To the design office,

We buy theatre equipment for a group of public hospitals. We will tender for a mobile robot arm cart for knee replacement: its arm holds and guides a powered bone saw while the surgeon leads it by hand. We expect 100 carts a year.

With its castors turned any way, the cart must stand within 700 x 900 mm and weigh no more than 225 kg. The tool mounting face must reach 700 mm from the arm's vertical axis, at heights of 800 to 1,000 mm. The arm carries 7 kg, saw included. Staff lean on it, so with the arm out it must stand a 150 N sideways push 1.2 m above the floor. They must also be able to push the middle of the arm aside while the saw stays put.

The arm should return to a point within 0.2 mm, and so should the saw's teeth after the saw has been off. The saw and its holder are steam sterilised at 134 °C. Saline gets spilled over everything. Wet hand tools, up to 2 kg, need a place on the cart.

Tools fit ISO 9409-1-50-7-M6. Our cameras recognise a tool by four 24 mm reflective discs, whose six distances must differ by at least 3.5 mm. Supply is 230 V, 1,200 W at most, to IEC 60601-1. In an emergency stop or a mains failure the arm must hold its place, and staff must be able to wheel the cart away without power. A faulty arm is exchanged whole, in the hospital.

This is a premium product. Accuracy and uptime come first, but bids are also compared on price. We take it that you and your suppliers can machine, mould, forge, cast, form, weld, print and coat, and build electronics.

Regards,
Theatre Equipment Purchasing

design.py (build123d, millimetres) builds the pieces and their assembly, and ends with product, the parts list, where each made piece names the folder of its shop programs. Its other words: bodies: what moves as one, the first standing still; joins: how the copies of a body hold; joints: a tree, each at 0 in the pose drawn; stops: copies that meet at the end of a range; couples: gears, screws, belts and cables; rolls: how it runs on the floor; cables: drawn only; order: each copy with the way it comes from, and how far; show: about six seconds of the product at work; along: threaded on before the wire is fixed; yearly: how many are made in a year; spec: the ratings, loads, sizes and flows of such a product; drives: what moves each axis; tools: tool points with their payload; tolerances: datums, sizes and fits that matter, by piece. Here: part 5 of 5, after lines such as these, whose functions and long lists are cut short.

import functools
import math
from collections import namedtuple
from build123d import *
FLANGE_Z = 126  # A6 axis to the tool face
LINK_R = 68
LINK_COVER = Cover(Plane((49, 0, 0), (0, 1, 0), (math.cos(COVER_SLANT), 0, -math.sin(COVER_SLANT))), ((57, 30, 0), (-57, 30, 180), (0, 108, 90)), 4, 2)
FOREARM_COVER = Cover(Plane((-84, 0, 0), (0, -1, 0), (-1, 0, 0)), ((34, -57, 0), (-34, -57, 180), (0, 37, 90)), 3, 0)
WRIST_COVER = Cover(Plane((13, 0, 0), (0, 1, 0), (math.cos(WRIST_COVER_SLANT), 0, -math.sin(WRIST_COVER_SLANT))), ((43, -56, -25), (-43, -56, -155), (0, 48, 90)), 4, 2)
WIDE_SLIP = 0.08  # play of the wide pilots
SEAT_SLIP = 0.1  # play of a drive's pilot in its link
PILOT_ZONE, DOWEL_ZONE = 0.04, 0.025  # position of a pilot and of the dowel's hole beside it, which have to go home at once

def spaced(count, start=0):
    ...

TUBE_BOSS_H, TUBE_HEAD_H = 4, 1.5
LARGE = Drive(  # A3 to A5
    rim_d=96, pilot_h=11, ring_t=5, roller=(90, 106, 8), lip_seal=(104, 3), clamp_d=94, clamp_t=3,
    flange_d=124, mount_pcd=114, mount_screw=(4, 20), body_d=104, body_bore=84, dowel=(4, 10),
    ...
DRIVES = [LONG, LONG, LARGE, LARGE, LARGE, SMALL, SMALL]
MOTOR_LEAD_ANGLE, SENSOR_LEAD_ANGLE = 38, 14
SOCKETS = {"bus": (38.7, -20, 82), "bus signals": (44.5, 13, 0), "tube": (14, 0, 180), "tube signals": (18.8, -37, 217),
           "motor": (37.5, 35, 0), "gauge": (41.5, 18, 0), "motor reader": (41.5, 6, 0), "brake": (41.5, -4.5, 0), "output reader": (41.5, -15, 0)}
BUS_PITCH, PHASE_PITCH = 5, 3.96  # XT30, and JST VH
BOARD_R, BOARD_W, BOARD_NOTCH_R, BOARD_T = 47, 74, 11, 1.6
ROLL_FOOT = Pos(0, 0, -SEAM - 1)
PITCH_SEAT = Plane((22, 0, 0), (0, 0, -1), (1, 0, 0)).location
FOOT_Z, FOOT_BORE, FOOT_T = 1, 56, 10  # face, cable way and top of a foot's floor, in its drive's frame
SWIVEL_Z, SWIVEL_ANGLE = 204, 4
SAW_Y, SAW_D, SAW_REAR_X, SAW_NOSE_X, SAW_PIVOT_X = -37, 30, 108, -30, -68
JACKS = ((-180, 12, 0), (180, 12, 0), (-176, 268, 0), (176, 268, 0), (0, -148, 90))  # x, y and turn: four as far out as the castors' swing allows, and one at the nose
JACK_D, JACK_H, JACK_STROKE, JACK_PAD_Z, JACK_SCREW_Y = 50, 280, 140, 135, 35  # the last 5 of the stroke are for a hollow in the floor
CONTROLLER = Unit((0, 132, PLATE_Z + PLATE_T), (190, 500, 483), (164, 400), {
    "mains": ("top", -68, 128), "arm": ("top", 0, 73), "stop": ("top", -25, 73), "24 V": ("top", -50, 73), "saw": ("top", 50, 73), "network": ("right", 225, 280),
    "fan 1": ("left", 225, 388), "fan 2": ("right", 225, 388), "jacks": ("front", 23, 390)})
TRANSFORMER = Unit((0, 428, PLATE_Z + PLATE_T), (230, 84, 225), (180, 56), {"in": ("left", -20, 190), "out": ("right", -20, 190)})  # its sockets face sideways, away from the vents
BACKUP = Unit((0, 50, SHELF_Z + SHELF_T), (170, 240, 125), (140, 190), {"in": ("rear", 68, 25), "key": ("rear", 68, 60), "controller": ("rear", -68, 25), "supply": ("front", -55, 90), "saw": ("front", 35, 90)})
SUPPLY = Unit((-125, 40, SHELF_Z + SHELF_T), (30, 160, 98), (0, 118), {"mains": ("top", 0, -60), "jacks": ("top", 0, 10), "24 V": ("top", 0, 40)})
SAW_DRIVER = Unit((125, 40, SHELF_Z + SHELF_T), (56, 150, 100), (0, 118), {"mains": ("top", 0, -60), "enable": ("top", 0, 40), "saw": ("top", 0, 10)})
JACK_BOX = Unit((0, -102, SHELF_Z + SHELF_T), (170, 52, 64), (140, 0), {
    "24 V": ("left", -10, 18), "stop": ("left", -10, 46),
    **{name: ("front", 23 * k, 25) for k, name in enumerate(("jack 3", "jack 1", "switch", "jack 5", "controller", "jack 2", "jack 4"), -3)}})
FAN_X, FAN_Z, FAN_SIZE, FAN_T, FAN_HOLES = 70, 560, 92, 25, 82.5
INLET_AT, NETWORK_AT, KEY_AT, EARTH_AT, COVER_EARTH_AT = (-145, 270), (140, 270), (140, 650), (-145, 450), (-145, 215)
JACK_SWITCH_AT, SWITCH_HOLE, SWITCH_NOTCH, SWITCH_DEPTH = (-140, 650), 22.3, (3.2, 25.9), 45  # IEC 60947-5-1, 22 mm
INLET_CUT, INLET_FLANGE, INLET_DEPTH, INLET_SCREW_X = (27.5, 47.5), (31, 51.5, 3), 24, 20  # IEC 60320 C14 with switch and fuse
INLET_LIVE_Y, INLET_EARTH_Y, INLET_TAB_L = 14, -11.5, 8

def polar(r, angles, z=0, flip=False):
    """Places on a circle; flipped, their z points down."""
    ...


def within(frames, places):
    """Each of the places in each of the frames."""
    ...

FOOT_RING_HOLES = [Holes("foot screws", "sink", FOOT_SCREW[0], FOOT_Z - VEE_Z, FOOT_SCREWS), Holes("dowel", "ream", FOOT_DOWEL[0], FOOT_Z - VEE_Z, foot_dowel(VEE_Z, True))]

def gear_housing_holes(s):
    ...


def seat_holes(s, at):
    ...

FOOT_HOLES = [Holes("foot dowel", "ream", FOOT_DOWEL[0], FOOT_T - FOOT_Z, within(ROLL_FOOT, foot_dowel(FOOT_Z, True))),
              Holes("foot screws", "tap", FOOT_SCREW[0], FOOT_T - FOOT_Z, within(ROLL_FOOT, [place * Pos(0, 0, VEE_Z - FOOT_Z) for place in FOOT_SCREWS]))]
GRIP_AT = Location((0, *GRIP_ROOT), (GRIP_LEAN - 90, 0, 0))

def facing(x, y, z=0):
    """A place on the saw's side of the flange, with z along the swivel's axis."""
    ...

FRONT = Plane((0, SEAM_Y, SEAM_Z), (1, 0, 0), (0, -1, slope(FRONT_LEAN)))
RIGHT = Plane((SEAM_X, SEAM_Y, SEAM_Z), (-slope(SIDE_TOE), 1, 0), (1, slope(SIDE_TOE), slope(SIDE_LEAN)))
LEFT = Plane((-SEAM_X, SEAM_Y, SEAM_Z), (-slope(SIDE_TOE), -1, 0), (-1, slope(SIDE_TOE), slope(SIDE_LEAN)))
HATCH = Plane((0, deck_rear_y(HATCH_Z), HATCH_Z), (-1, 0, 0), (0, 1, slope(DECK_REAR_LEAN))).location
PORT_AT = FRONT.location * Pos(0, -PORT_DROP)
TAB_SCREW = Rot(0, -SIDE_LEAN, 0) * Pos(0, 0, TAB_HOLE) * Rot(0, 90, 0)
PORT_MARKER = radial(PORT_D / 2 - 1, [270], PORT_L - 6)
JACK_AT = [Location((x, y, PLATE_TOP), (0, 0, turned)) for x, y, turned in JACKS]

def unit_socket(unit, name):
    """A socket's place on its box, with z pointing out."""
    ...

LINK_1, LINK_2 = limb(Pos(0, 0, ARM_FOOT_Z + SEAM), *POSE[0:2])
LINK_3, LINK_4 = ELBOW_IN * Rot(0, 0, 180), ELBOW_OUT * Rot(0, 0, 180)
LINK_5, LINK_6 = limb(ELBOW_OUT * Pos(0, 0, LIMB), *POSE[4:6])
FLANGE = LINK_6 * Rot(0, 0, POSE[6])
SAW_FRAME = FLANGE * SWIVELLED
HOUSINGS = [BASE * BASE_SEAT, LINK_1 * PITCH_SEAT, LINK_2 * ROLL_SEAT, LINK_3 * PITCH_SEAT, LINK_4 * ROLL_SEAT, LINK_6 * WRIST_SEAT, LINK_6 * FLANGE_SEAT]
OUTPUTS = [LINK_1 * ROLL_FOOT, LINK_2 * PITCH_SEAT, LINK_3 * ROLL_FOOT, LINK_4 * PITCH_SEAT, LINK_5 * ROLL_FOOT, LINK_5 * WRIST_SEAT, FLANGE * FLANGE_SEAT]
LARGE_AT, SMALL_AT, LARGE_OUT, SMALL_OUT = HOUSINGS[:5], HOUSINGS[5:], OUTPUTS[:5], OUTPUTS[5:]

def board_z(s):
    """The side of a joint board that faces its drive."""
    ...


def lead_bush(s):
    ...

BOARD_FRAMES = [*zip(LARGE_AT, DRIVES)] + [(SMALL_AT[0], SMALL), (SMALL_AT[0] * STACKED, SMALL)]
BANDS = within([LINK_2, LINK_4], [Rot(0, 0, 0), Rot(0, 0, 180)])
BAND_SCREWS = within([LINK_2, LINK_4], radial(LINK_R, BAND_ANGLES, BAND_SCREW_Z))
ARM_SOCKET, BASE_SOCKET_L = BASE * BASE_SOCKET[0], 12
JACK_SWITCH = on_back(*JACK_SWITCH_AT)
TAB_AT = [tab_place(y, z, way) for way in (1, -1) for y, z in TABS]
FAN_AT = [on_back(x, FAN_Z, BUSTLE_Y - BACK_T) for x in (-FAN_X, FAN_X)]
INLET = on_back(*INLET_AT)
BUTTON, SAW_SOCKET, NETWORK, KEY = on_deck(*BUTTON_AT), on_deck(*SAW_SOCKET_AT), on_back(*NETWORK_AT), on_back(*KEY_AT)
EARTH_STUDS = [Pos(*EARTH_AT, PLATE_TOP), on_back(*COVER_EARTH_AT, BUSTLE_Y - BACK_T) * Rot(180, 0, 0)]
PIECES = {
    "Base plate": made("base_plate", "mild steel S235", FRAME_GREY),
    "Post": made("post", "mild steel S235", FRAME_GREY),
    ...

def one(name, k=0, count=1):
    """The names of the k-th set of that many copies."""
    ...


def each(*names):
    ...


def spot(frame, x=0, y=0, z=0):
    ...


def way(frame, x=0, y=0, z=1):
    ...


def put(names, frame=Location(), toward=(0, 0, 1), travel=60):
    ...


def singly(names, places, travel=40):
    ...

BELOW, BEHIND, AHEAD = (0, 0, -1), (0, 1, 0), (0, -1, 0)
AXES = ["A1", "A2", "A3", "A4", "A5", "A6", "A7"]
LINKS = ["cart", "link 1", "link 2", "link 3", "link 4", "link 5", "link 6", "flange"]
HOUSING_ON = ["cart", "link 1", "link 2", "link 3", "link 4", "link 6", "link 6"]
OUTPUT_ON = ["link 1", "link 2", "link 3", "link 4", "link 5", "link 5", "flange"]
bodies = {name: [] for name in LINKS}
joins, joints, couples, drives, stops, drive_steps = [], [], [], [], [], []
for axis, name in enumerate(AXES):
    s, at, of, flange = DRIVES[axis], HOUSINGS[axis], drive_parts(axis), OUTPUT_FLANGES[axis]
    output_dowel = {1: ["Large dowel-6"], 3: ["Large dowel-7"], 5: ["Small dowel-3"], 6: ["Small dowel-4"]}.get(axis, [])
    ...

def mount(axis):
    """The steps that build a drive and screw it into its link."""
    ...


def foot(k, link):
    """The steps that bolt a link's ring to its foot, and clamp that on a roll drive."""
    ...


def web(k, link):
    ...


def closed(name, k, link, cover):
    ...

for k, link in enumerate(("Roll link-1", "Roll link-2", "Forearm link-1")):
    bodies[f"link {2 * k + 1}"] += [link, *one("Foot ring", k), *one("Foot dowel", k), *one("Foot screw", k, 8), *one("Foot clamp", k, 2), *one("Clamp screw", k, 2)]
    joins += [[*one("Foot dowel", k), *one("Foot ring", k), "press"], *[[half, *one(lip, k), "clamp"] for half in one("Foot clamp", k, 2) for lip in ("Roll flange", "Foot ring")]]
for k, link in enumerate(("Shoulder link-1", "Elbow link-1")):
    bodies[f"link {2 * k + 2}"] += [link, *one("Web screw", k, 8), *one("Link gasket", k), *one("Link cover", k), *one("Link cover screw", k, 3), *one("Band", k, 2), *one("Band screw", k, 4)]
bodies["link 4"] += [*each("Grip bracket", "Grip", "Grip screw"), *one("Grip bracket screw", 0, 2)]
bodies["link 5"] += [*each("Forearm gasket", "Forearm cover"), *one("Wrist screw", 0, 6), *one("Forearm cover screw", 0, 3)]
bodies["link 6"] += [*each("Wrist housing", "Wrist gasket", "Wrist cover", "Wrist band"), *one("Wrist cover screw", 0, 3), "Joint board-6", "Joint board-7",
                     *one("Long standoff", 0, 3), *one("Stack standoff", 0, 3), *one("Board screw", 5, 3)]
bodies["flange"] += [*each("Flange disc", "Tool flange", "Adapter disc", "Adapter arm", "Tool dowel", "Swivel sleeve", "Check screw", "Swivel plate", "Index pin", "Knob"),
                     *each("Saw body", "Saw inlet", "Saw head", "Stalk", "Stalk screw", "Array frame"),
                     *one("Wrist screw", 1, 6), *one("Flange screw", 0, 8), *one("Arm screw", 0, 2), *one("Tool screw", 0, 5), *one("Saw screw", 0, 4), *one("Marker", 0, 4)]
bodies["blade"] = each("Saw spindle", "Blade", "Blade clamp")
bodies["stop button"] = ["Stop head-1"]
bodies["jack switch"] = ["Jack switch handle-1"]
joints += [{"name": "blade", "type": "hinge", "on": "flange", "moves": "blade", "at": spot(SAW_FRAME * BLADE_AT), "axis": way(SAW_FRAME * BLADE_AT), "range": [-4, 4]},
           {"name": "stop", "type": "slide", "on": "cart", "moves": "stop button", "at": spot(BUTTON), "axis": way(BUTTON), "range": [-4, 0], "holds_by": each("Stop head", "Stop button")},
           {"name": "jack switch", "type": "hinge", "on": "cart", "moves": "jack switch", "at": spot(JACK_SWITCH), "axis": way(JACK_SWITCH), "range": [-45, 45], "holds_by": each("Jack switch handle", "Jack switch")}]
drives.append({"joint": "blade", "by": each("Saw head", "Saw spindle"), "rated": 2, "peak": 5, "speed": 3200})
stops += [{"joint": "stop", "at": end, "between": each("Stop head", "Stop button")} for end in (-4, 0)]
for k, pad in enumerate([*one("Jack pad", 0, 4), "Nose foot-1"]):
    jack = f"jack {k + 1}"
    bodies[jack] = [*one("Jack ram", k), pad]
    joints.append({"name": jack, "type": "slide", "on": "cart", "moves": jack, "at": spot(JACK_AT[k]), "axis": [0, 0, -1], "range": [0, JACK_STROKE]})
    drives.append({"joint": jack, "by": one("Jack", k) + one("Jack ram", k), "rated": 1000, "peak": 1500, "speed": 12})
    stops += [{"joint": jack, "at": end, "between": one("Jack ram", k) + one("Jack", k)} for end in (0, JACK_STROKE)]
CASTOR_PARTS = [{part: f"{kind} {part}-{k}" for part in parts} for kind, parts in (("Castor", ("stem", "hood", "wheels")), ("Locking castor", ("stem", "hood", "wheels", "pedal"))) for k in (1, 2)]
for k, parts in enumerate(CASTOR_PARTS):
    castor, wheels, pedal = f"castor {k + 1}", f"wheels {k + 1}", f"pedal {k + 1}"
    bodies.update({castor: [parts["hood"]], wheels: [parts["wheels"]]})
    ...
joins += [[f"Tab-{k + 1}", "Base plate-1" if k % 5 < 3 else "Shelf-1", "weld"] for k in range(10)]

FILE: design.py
for k in (1, 2):
    joins += [[f"Stub-{k}", f"Post-{k}", "weld"], [f"Stub-{k}", "Front bar-1", "weld"], [f"Upright-{k}", "Arm plate-1", "weld"], [f"Base pin-{k}", "Arm plate-1", "press"],
              [f"Shell block-{k}", "Front shell-1", "glue"], [f"Collar-{k}", "Apron-1", "press"]]
    joins += [[f"{strip} gasket-{k}", ("Right panel-1", "Left panel-1")[k - 1], "glue"] for strip in ("Deck", "Ledge")]
joins += [[*each("Right trim", "Right panel"), "glue"], [*each("Left trim", "Left panel"), "glue"], [*each("Tray wall", "Tray floor"), "weld"], [*each("Wrist band", "Wrist housing"), "glue"],
          [*each("Tool dowel", "Adapter disc"), "press"], [*each("Index pin", "Swivel plate"), "press"], [*each("Swivel sleeve", "Adapter arm"), "press"], [*each("Array frame", "Stalk"), "weld"],
          [*each("Apron", "Arm base"), "press"], [*each("Hatch gasket", "Hatch"), "glue"], *[[nut, "Deck-1", "crimp"] for nut in one("Rivet nut", 0, 6)]]

# Every screw of the arm and the saw that has no locking patch is set with medium threadlocker, which is not listed as a join
# The links and the arm's base are heat-treated to T6 before they are machined, which is not listed as a step
SWIVEL = FLANGE * facing(0, 0)

arm_steps = [
    {"put": ["Arm base-1"]}, put(["Arm socket-1"], ARM_SOCKET, travel=30), put(["Apron-1"]), *mount(0), *foot(0, "Roll link-1"),
    *mount(1), *web(0, "Shoulder link-1"), *mount(2), *foot(1, "Roll link-2"), *mount(3), *web(1, "Elbow link-1"), *mount(4), *foot(2, "Forearm link-1"),
    {"group": "wrist", "steps": [{"put": ["Wrist housing-1"]}, *mount(5), *mount(6), put(["Wrist band-1"], LINK_6),
                                 *[put(names, SMALL_AT[0], BELOW, 110) for names in (one("Long standoff", 0, 3), ["Joint board-6"], one("Stack standoff", 0, 3), ["Joint board-7"], one("Board screw", 5, 3))]]},
    put(["@wrist"], SMALL_AT[0], BELOW, 30), put(one("Wrist screw", 0, 6), SMALL_AT[0]),
    put(["Flange disc-1"], FLANGE), put(one("Wrist screw", 1, 6), FLANGE), put(["Tool flange-1"], FLANGE), put(one("Flange screw", 0, 8), FLANGE),
    *closed("Link", 0, LINK_2, LINK_COVER), *closed("Link", 1, LINK_4, LINK_COVER), *closed("Forearm", 0, LINK_5, FOREARM_COVER), *closed("Wrist", 0, LINK_6, WRIST_COVER),
    *[put([name], at, (1, 0, 0), 80) for name, at in zip(one("Band", 0, 4), BANDS)], *singly(one("Band screw", 0, 8), BAND_SCREWS),
    put(["Grip bracket-1"], LINK_4, BEHIND), put(one("Grip bracket screw", 0, 2), LINK_4, BEHIND), put(["Grip-1"], LINK_4 * GRIP_AT), put(["Grip screw-1"], LINK_4 * GRIP_AT, travel=110),
]
order = [
    # frame and equipment
    {"put": ["Base plate-1"]}, put(one("Post", 0, 4)), put([f"Tab-{k + 1}" for k in range(10) if k % 5 < 3]), put(["Shelf-1"], travel=180), put([f"Tab-{k + 1}" for k in range(10) if k % 5 >= 3]),
    put(one("Stub", 0, 2), toward=AHEAD), put(["Front bar-1"], toward=AHEAD), put(["Arm plate-1"]), put(one("Upright", 0, 2), toward=BEHIND),
    *[put(list(parts.values()), toward=BELOW) for parts in CASTOR_PARTS], put(one("Castor nut", 0, 4)),
    put(one("Ballast", 0, 4)), put(one("Ballast bolt", 0, 8), toward=BELOW),
    *[put(one("Jack", k) + one("Jack ram", k), travel=110) for k in range(5)], put(one("Floor screw", 0, 10), toward=BELOW), put([*one("Jack pad", 0, 4), "Nose foot-1"], toward=BELOW, travel=30),
    put(["Jack box-1"], toward=BEHIND, travel=400), put(["Backup supply-1"], toward=BEHIND, travel=320), put(["Low voltage supply-1"], toward=(-1, 0, 0)), put(["Saw driver-1"], toward=(1, 0, 0)),
    *[{"put": names, "path": [[0, 0, -20], out]} for names, out in ((one("Shelf screw", 0, 4), [0, 500, 0]), (one("Shelf screw", 2, 2), [-200, 0, 0]), (one("Shelf screw", 3, 2), [200, 0, 0]),
                                                                      (one("Shelf screw", 4, 2), [0, -200, 0]))],
    put(["Toothed washer-1"]), put(["Earth lug-1"]), put(["Earth screw-1"]), put(["Controller-1"], toward=BEHIND, travel=620), put(["Transformer-1"], toward=BEHIND, travel=120),
    put(one("Floor screw", 0, 18)[10:], toward=BELOW), put(one("Base pin", 0, 2)),
    # skin of the cart
    {"group": "rear cover", "steps": [{"put": ["Rear cover-1"]}, put(one("Fan", 0, 2), toward=AHEAD), put(["Mains inlet-1"], toward=BEHIND), put(each("Jack switch", "Jack switch handle"), toward=BEHIND),
                                      put([*one("Fan screw", 0, 8), *one("Inlet screw", 0, 2), "Network socket-1", "Power key-1"], toward=BEHIND), put([*one("Fan nut", 0, 8), *one("Inlet nut", 0, 2)], toward=AHEAD),
                                      put(["Cover earth screw-1"], toward=BEHIND), *[put([name], toward=AHEAD) for name in ("Socket nut-1", "Socket nut-2", "Button nut-2", "Toothed washer-2", "Earth lug-2", "Cover earth nut-1")]]},
    put(["@rear cover"], toward=BEHIND, travel=300), put(one("Rear screw", 0, 4), toward=BEHIND),
    {"group": "deck", "steps": [{"put": ["Deck-1"]}, put(each("Stop button", "Stop head"), BUTTON), put(["Saw socket-1"], BUTTON), put(["Button nut-1", "Socket nut-3"], BUTTON, BELOW),
                                put(one("Rivet nut", 0, 6), HATCH)]},
    put(["@deck"], travel=230),
    {"group": "front", "steps": [{"put": ["Front shell-1"]}, put(one("Shell block", 0, 2), FRONT.location, BELOW)]},
    put(["@front"], toward=AHEAD, travel=90), put(one("Shell screw", 0, 2), FRONT.location), put(one("Block screw", 0, 2), toward=BELOW),
    put(one("Rail post", 0, 2), toward=BEHIND), put(["Rail-1"], toward=BEHIND, travel=90), put(one("Rail screw", 0, 2), toward=BEHIND, travel=100),
    *[step for k, (side, at) in enumerate((("Right", RIGHT.location), ("Left", LEFT.location)))
      for step in ({"group": f"{side} side", "steps": [{"put": each(f"{side} panel")}, put(one("Deck gasket", k) + one("Ledge gasket", k), at, BELOW)]},
                   put([f"@{side} side"], at), put(one("Panel screw", k, 5), TAB_AT[5 * k] * TAB_SCREW), put(each(f"{side} trim"), at))],
    # the arm is built on the bench and goes in whole; its bolts pass the apron's holes, and it is plugged in through the hatch
    {"group": "arm", "steps": arm_steps}, put(["@arm"], travel=170),
    *[{"put": [name], "path": [[0, 0, 160], spot(Rot(0, 0, angle), 150)]} for name, angle in zip(one("Base bolt", 0, 4), spaced(4, 45))],
    *[{"put": [f"Collar-{k + 1}"], "path": [[0, 0, 6], [0, side * 130, 0]]} for k, side in enumerate((1, -1))],
    {"group": "hatch", "steps": [{"put": ["Hatch-1"]}, put(["Hatch gasket-1"], HATCH, BELOW)]}, put(["@hatch"], toward=BEHIND, travel=90), put(one("Hatch screw", 0, 6), HATCH),
    # port and tray
    put(["Port-1"], PORT_AT), put(["Port bolt-1"], PORT_AT), put(["Marker-5"], PORT_AT * PORT_MARKER[0]), put(["Tray bracket-1"], PORT_AT), put(["Port cap-1"], PORT_AT), put(one("Port screw", 0, 6), PORT_AT),
    {"group": "tray", "steps": [{"put": ["Tray wall-1"]}, put(["Tray floor-1"], toward=BELOW)]}, put(["@tray"]), put(one("Tray screw", 0, 2), travel=90),
    # saw
    {"group": "adapter arm", "steps": [{"put": ["Adapter arm-1"]}, put(["Swivel sleeve-1"], SWIVEL, BELOW), put(["Check screw-1"], SWIVEL)]},
    {"group": "adapter", "steps": [{"put": ["Adapter disc-1"]}, put(["@adapter arm"], FLANGE), put([*one("Arm screw", 0, 2), "Tool dowel-1"], FLANGE, BELOW)]},
    put(["@adapter"], FLANGE), put(one("Tool screw", 0, 5), FLANGE, travel=100),
    {"group": "array", "steps": [{"put": ["Stalk-1"]}, put(["Array frame-1"], SAW_FRAME), put(one("Marker", 0, 4), SAW_FRAME)]},
    {"group": "swivel", "steps": [{"put": ["Swivel plate-1"]}, put(["Index pin-1"], SWIVEL)]},
    {"group": "saw", "steps": [{"put": each("Saw body", "Saw inlet", "Saw head", "Saw spindle")}, put(["@swivel"], SWIVEL), put(one("Saw screw", 0, 4), SWIVEL), put(["@array"], SWIVEL), put(["Stalk screw-1"], SWIVEL),
                               put(["Blade-1"], SWIVEL), put(["Blade clamp-1"], SWIVEL)]},
    put(["@saw"], SWIVEL, BELOW), put(["Knob-1"], SWIVEL),
]

SAW_LINE_D, LEAD_D, MAINS_D = 6, 1.5, 7
# The bus: +48 V and its return (1.3 mm2 each), and a screened cable with the release line, the logic supply and the CAN pair.
# Each has its diameter, its place in the bundle, its place in a cable tube's rear end (in bores), its sockets, its place in them, and how far its plug reaches into them and out of them.
Core = namedtuple("Core", "colour d side tail sockets pole plug")
BUS_WIRES = (Core("red", 2, 2.4, (-0.22, 0.26), "", -BUS_PITCH / 2, (-7, 10)), Core("black", 2, 0.3, (-0.3, 0.04), "", BUS_PITCH / 2, (-7, 10)), Core("violet", 2.8, -2.2, (-0.16, -0.16), " signals", 0, (0, 5)))
SOCKET_H = 2.6  # of the mouths on a board's back
BASE_BIGHT = (((38, 4, -134), (-1, 0.5, -0.3)), ((36, 32, -136), (1, 0.8, 0)), ((61, 25, -125), (0.1, -1, 0.6)))  # behind A1, in its drive's frame


def via(body, frame, at, heading):
    return [body, spot(frame, *at), way(frame, *heading)]


def backward(points):
    return [[body, at, [-v for v in heading]] for body, at, heading in points[::-1]]


def cable(d, colour, *runs):
    return {"d": d, "finish": f"{colour} rubber", "through": [point for run in runs for point in run]}


def in_cart(*points):
    return [via("cart", Location(), *point) for point in points]


def plugged(unit, name):
    """A cable's end in a box's socket, heading out."""
    return [via("cart", Pos(*unit.at) * unit_socket(unit, name), (0, 0, 0), (0, 0, 1))]


def on_board(k, socket, *points):
    """Points and headings as (ahead of a socket's mouth, sideways, over the back of board k)."""
    (at, s), (r, angle, turned) = BOARD_FRAMES[k], SOCKETS[socket]
    frame = at * Rot(0, 0, angle) * Location((r, 0, board_z(s) - BOARD_T), (0, 0, turned))
    return [via(HOUSING_ON[k], frame, (x, y, -h), (u, v, -w)) for (x, y, h), (u, v, w) in points]


def through_tube(axis, core):
    """From the back of a drive through its hollow shaft to its output."""
    s = DRIVES[axis]
    return [via(HOUSING_ON[axis], HOUSINGS[axis], (*[v * s.tube_bore for v in core.tail], s.z_output_ring), (0, 0, 1)),
            via(OUTPUT_ON[axis], OUTPUTS[axis], (0, core.side, TUBE_BOSS_H + TUBE_HEAD_H), (0, 0, 1))]


def through_link(axis, side):
    """From a drive's output through the next link, toward the next drive. A turn in each roll link lets its drive be connected before it is pushed in."""
    body, link = LINKS[axis + 1], (LINK_1, LINK_2, LINK_3, LINK_4, LINK_5)[axis]
    neck = [((18, 8, -160), (1, 1, 0.3)), ((0, 30, -157), (-1, 0, 0.1)), ((-30, 0, -153), (0, -1, 0.1)), ((-4, -28, -149), (1, 0, 0.1)), ((20, -2, -145), (0, 1, 0.1)), ((-8, 22, -139), (-1, 0, 0.2)),
            ((-56, 18, -104), (-1, -0.1, 1)), ((-86, 14, -68), (-0.55, -0.1, 1))]
    dome = [((56, 0, 26), (0.3, 0, 1)), ((64, 14, 72), (0, 0.3, 1))]
    wrist = [((-22, 0, -143), (-1, 0, 0.7)), ((-60, 0, -111), (-1, 0, 1.2)), ((-71, 0, -86), (-0.25, 0, 1)), ((-82, 0, -61), (-0.6, 0, 1)), ((-92, 0, -22), (0, 0, 1))]
    return [via(body, link, (x, y + side, z + side * (abs(heading[2]) < 0.4)), heading) for (x, y, z), heading in (neck, dome, neck, dome, wrist)[axis]]


def drive_leads(axis):
    """Motor, brake, gauges and both encoders of a drive, to its board. All lie within the bore that the drive is pushed through."""
    s, at, body = DRIVES[axis], HOUSINGS[axis], HOUSING_ON[axis]
    reader_r, reader_z, phase_d = (s.encoder_d + s.brake_d) / 4, s.z_brake - s.ear_h / 2, (s.lead_d + 0.5) / 3

    def turned(angle, *points):
        return [via(body, at * Rot(0, 0, angle), (r, 0, z), heading) for r, z, heading in points]

    starts = {"gauge": turned(SENSOR_LEAD_ANGLE - 6, (s.pocket_r + s.pocket_w / 2 - 2, s.z_sensor - 3, (0.3, 1, -0.3))) + turned(SENSOR_LEAD_ANGLE, (s.gauge_lead_r - 1, s.z_motor - 1, BELOW), (s.gauge_lead_r, s.z_motor - 10, BELOW)),
              "brake": turned(-20, (s.brake_d / 2, s.z_rear - 3, (1, 0, 0))),
              "motor reader": turned(56, (reader_r, reader_z, (0.5, -1, 0))), "output reader": turned(-56, (reader_r, reader_z, (0.5, 1, 0)))}

    def across(name, h):
        """A7's board is the outer one of the stack behind A6."""
        angle = SOCKETS[name][1]
        return on_board(6, name, ((-46, 0.4 * angle, -h), (1, 0, 0)), ((-14, math.copysign(3, angle), -h), (1, 0, 0))) if axis == 6 else []

    leads = [cable(LEAD_D, "grey", start, across(name, 12.5), on_board(axis, name, ((0, 0, -BOARD_T - 4.3), (0, 0, 1)))) for name, start in starts.items()]
    for colour, side, place in zip(("brown", "black", "blue"), (-1, 0, 1), within(at * lead_bush(s)[0], polar(0.58 * phase_d, spaced(3)))):
        leads.append(cable(phase_d, colour, [via(body, place, (0, 0, z), BELOW) for z in (6.5, -12 if axis == 6 else -1)], across("motor", 18 + side * phase_d),
                           on_board(axis, "motor", ((0, side * PHASE_PITCH, -BOARD_T - 10), (0, 0, 1)))))
    return leads


def from_socket(k, socket, core):
    """A wire's end in a socket on the back of board k, and its way out of the plug."""
    return on_board(k, socket + core.sockets, *[((x, core.pole, SOCKET_H), (1, 0, 0)) for x in core.plug])


def into_board(k, core):
    return backward(from_socket(k, "bus", core))


def out_of_drive(k, core):
    turn_in = on_board(k, "tube signals", ((11.5, -3.4, 3.5), (0.6, -0.8, 0))) if core.sockets else []
    return from_socket(k, "tube", core) + turn_in + through_tube(k, core)


# Electrics
#   230 V 6 A   inlet with switch and fuse -> isolating transformer -> backup supply -> controller, 24 V unit and saw driver. The inlet's earth goes to a stud beside it
#               on the rear cover, and a second wire on to a stud on the base plate; the paint is masked under both toothed washers.
#   On/off      the lit key on the rear cover switches the backup supply's three outlets, on mains and on battery.
#   48 V 13 A   motor rail: from the controller through stop contactor 1 and the base's socket, along the red and black wires from board to board; each board's bridge drives one motor
#               (9.6 A at the peak torque of A1 and A2, 8.5 A on A3 to A5, 6.5 A on A6 and A7), and the gate drivers' 12 V is made from it. The controller's brake chopper lies
#               on the arm's side of the contactor, and holds the rail under 54 V.
#   48 V 0.9 A  release line: through stop contactor 2, in the violet cable. It alone feeds the seven 48 V brake coils. Each empties into a 40 V clamp, and shuts in about 15 ms.
#   48 V 0.2 A  logic supply: in the violet cable, and never cut. Each board makes 3.3 V of it for its processor, current amplifiers, two encoders, torque gauges and CAN FD.
#   24 V 8 A    from the 24 V unit to the controller, which runs the two fans, and to the jack box, whose contactor feeds the five jacks (1.5 A each) and their load switches.
#               They run only while the switch on the rear cover is held: to 'down' with or without the controller, which is told when all five stand,
#               and to 'up' only with the controller's release, which it gives while the arm is folded. It lets the arm reach out only when all five stand.
#   36 V 5 A    from the saw driver to the socket behind the arm's foot, and by the plug-in lead (3 x 0.75 mm2, and 5 cores for trigger and rotor sensors) to the handpiece; the controller enables it.
#   Stop        two of the button's contacts go to the controller's safety relay, which opens contactor 2 and the saw driver's enable at once, and contactor 1 after 0.3 s (category 1).
#               So the motors halt and hold the arm until the brakes have it, and are then dead whatever the processors do. The third contact drops the jack box's contactor.
# The power wires end in XT30 plugs (15 A), and the motor phases in JST VH (10 A); no wire is screwed down. A1 to A6 go in with their outgoing leads plugged and threaded:
# the plugs pass the large cable tubes, and A6's are soldered on afterwards. The leads of A5 and A6 meet in a coupling under the forearm's cover. A2 and A4 are plugged
# before they are pushed in, A1 from under the base, A3 and A5 through the openings of the shoulder's and the elbow's covers, and A7's board before the wrist's cover goes on.
# All leads end in the keyed plugs of their sockets, and are tied to the frame or a standoff; plugs and ties are left undrawn
cables = [lead for axis in range(7) for lead in drive_leads(axis)]
for core in BUS_WIRES:
    wire = functools.partial(cable, core.d, core.colour)
    cables.append(wire([via("cart", ARM_SOCKET, (0, core.side, -BASE_SOCKET_L), BELOW)], [via("cart", HOUSINGS[0], (x, y, z + core.side), heading) for (x, y, z), heading in BASE_BIGHT], into_board(0, core)))
    cables += [wire(out_of_drive(k, core), through_link(k, core.side), into_board(k + 1, core)) for k in range(4)]
    cables.append(wire(out_of_drive(4, core), through_link(4, core.side), backward(out_of_drive(5, core))))
    cables.append(wire(from_socket(5, "bus", core), on_board(5, "bus" + core.sockets, ((core.plug[1] + 16, core.pole - 8, 15 if core.sockets else 18), (0, 0, 1))), into_board(6, core)))

# The saw's lead hangs outside the arm and slides behind the grip's bracket. It is 1.86 m long, of which the farthest pose takes 1.79, round the links. The rest hangs
# in a bight behind the deck, whose weight keeps the slack away from the grip. It is plugged in only for the operation
saw_line = [via("cart", SAW_SOCKET, (0, 0, -2), (0, 0, 1)),
            *in_cart(((5, 205, 1040), (0.6, 1, 0)), ((40, 252, 960), BELOW), ((42, 254, 820), BELOW), ((-8, 254, 765), (-1, 0, 0)), ((-58, 254, 820), (0, 0, 1)), ((-62, 250, 990), (0, -0.1, 1)), ((-85, 170, 1250), (-0.1, -0.5, 1))),
            via("link 4", LINK_4, (95, 130, 110), (-0.5, -1, 0.2)), *[via("link 4", LINK_4, (x, LINK_R + 0.6, 128), (-1, 0, 0)) for x in (20, -20)], via("link 4", LINK_4, (-105, 75, 200), (-0.4, 0.3, 1)),
            *[via("flange", SAW_FRAME, (SAW_REAR_X + dx, SAW_Y + dy, SWIVEL_Z + dz), heading) for dx, dy, dz, heading in ((60, -50, -20, (0.2, 1, 0.5)), (22, 0, 0, (-1, 0.1, 0)), (-2, 0, 0, (-1, 0, 0)))]]
jack_runs = [*[[((side * 56, -153, 690), BELOW), ((side * 130, -125, 640), (side, 0.8, -0.5)), ((side * 170, -50, 590), (side * 0.2, 1, -1))] for side in (-1, 1)],
             *[[((side * 80, -153, 692), (side * 0.5, 0, -1)), ((side * 140, -125, 662), (side, 1, -0.2)), ((side * 166, -50, 655), BEHIND), ((side * 166, 180, 620), (0, 1, -0.4))] for side in (-1, 1)],
             [((0, -153, 690), BELOW)]]
cables += [
    cable(SAW_LINE_D, "black", saw_line),
    cable(SAW_LINE_D, "black", plugged(SAW_DRIVER, "saw"), in_cart(((100, 75, 833), (-1, 1, 0)), ((25, 165, 835), (-1, 0.5, 0.3)), ((-25, 172, 890), (-0.2, -0.2, 1))), [via("cart", SAW_SOCKET, (0, 0, -22), (0, 0, 1))]),
    cable(8, "black", plugged(CONTROLLER, "arm"), in_cart(((0, 205, 760), (0, 0, 1)), ((0, 190, 850), (0, -0.3, 1))), [via("cart", ARM_SOCKET, (0, 0, z), BELOW) for z in (50, -2)]),
    cable(MAINS_D, "black", [via("cart", INLET, (0, INLET_LIVE_Y, -INLET_DEPTH - INLET_TAB_L), BELOW)],
          in_cart(((-150, 408, 320), (0, 0, 1))), backward(plugged(TRANSFORMER, "in"))),
    cable(3.5, "green", [via("cart", INLET, (0, INLET_EARTH_Y, -INLET_DEPTH - INLET_TAB_L), BELOW)], in_cart(((INLET_AT[0], 432, 244), BELOW)), [via("cart", EARTH_STUDS[1], (0, -5.5, 2), (0, 1, -0.6))]),
    cable(3.5, "green", [via("cart", EARTH_STUDS[0], (-5.5, 0, 2), (-1, 0, 0.5)), via("cart", EARTH_STUDS[1], (0, 5.5, 2), (0, -1, -0.4))]),
    cable(MAINS_D, "black", plugged(TRANSFORMER, "out"), in_cart(((147, 408, 400), (0, 0, 1)), ((100, 412, 490), (-0.4, 0, 1)), ((80, 410, 640), (0, -0.1, 1)), ((72, 360, 690), AHEAD), ((68, 240, 695), (0, -1, 0.1))), backward(plugged(BACKUP, "in"))),
    cable(3.5, "grey", [via("cart", KEY, (0, 0, -22), BELOW)], in_cart(((90, 330, 700), (-0.2, -1, 0)), ((75, 225, 705), (0, -1, 0.2)), ((70, 200, 738), (0, -0.5, 1))), backward(plugged(BACKUP, "key"))),
    cable(6, "black", plugged(BACKUP, "controller"), in_cart(((-66, 215, 695), (0, 1, -0.3))), backward(plugged(CONTROLLER, "mains"))),
    *[cable(6, "black", plugged(BACKUP, name), in_cart(((side * 70, -100, 812), (side * 0.3, 0, 1)), ((side * 88, -60, 836), (side * 0.4, 1, 0))), backward(plugged(unit, "mains")))
      for name, unit, side in (("supply", SUPPLY, -1), ("saw", SAW_DRIVER, 1))],
    *[cable(4, "grey", plugged(unit, name), in_cart(((side * 85, 115, 832), (-side, 1, 0)), ((side * 50, 175, 832), BEHIND), ((side * 50, 205, 790), BELOW)), backward(plugged(CONTROLLER, end)))
      for unit, name, end, side in ((SUPPLY, "24 V", "24 V", -1), (SAW_DRIVER, "enable", "saw", 1))],
    cable(4, "yellow", [via("cart", BUTTON, (4, 0, -46), BELOW)], in_cart(((-70, 160, 890), (1, 0.8, -0.2)), ((-25, 195, 840), BELOW)), backward(plugged(CONTROLLER, "stop"))),
    cable(4, "yellow", [via("cart", BUTTON, (-4, 0, -46), BELOW)], in_cart(((-168, 60, 850), (-0.2, -0.4, -1)), ((-168, -70, 785), (0, -1, -0.4))), backward(plugged(JACK_BOX, "stop"))),
    cable(5, "grey", plugged(SUPPLY, "jacks"), in_cart(((-143, 30, 818), (-1, -1, 0)), ((-162, -70, 765), (0, -1, -0.6))), backward(plugged(JACK_BOX, "24 V"))),
    cable(4, "grey", plugged(JACK_BOX, "controller"), in_cart(((23, -154, 690), BELOW)), backward(plugged(CONTROLLER, "jacks"))),
    cable(4, "grey", plugged(JACK_BOX, "switch"), in_cart(((-28, -154, 690), BELOW), ((-40, -115, 670), BEHIND), ((-88, 150, 672), BEHIND), ((-130, 330, 665), (-0.2, 1, -0.1))),
          [via("cart", JACK_SWITCH, (0, 0, -SWITCH_DEPTH), (0, 0, 1))]),
    cable(5, "blue", [via("cart", NETWORK, (0, 0, -22), BELOW)], in_cart(((150, 385, 300), (0, -0.6, 1)), ((145, 357, 400), (0, 0, 1))), backward(plugged(CONTROLLER, "network"))),
    *[cable(LEAD_D, colour, [via("cart", at, (-side * FAN_SIZE / 2, dz, -FAN_T / 2), (-side, 0, 0))], in_cart(((side * 135, 410, FAN_Z + dz), AHEAD)), backward(plugged(CONTROLLER, f"fan {k + 1}")))
      for k, (at, side) in enumerate(zip(FAN_AT, (-1, 1))) for colour, dz in (("red", 1), ("black", -1))],
    *[cable(4, "grey", plugged(JACK_BOX, f"jack {k + 1}"), in_cart(*run), [via("cart", at, (0, 0, JACK_H), BELOW)]) for k, (at, run) in enumerate(zip(JACK_AT, jack_runs))],
]

JACKS_DOWN = {f"jack {k + 1}": JACK_PAD_Z for k in range(len(JACKS))}
show = [
    {"move": {"roll": 250}, "seconds": 1},
    {"move": JACKS_DOWN, "seconds": 1},  # the arm reaches out only when all five stand
    {"move": {"A1": 10, "A2": 35, "A3": 15, "A4": -10, "A5": 20, "A6": -60, "A7": 20}, "seconds": 1.5},
    {"move": {"A1": 20, "A2": 62, "A3": 25, "A4": -12, "A5": -25, "A6": -125, "A7": -60}, "seconds": 1.5},
    *[{"move": {"blade": 4 * (-1) ** k, "A2": 63 + k}, "seconds": 0.15} for k in range(8)],
    {"move": {"blade": 0, "A2": 55, "A4": -20}, "seconds": 0.8},
    {"move": {name: 0 for name in AXES}, "seconds": 1.5},
]


def doweled(at, z_face, face_r, pilot_d, dowel):
    """Points on the face, on the pilot and in the dowel's hole that a piece is set by."""
    return [spot(at, face_r, 0, z_face), spot(at, pilot_d / 2, 0, z_face + 2), spot(dowel.places[0], z=-2)]


def held_close(*ends):
    """The first of a piece's doweled ends gives its datums."""
    return {"datums": ends[0][:2], "features": [feature for _, pilot, dowel in ends for feature in ({"at": pilot, "position": PILOT_ZONE}, {"at": dowel, "size": "H7", "position": DOWEL_ZONE})]}


foot_r, flange_r = FOOT_BORE / 2 + 2, LARGE.flange_d / 2 - 2
link_foot = doweled(ROLL_FOOT, FOOT_Z, foot_r, FOOT_BORE, FOOT_HOLES[0])
tolerances = {"Foot ring": held_close(doweled(Location(), FOOT_Z, foot_r, FOOT_BORE - WIDE_SLIP, FOOT_RING_HOLES[1])),
              "Roll link": held_close(link_foot, doweled(PITCH_SEAT, LARGE.z_mount, flange_r, LARGE.flange_d, seat_holes(LARGE, PITCH_SEAT)[1])),
              "Forearm link": held_close(link_foot),
              "Large gear housing": held_close(doweled(Location(), LARGE.z_mount, flange_r, LARGE.flange_d - SEAT_SLIP, gear_housing_holes(LARGE)[2]))}

product = {
    "name": "Orthopaedic surgical robot arm cart",
    "yearly": 100,
    "pieces": PIECES,
    "bodies": bodies,
    "joins": joins,
    "joints": joints,
    "stops": stops,
    "couples": couples,
    "drives": drives,
    "tools": [{"on": "Tool flange-1", "at": spot(FLANGE, z=FLANGE_Z), "payload_kg": 7}],  # which the 2 kg of saw and adapter are part of
    "rolls": {"along": [0, -1, 0], "wheels": [[f"wheels {k + 1}", parts["wheels"]] for k, parts in enumerate(CASTOR_PARTS)]},
    "cables": cables,
    "order": order,
    "show": show,
    "tolerances": tolerances,
    "spec": {"grams": 200000, "volts": 230, "watts": 1200, "mates": [["Tool flange-1", "PCD 50"]]},
}
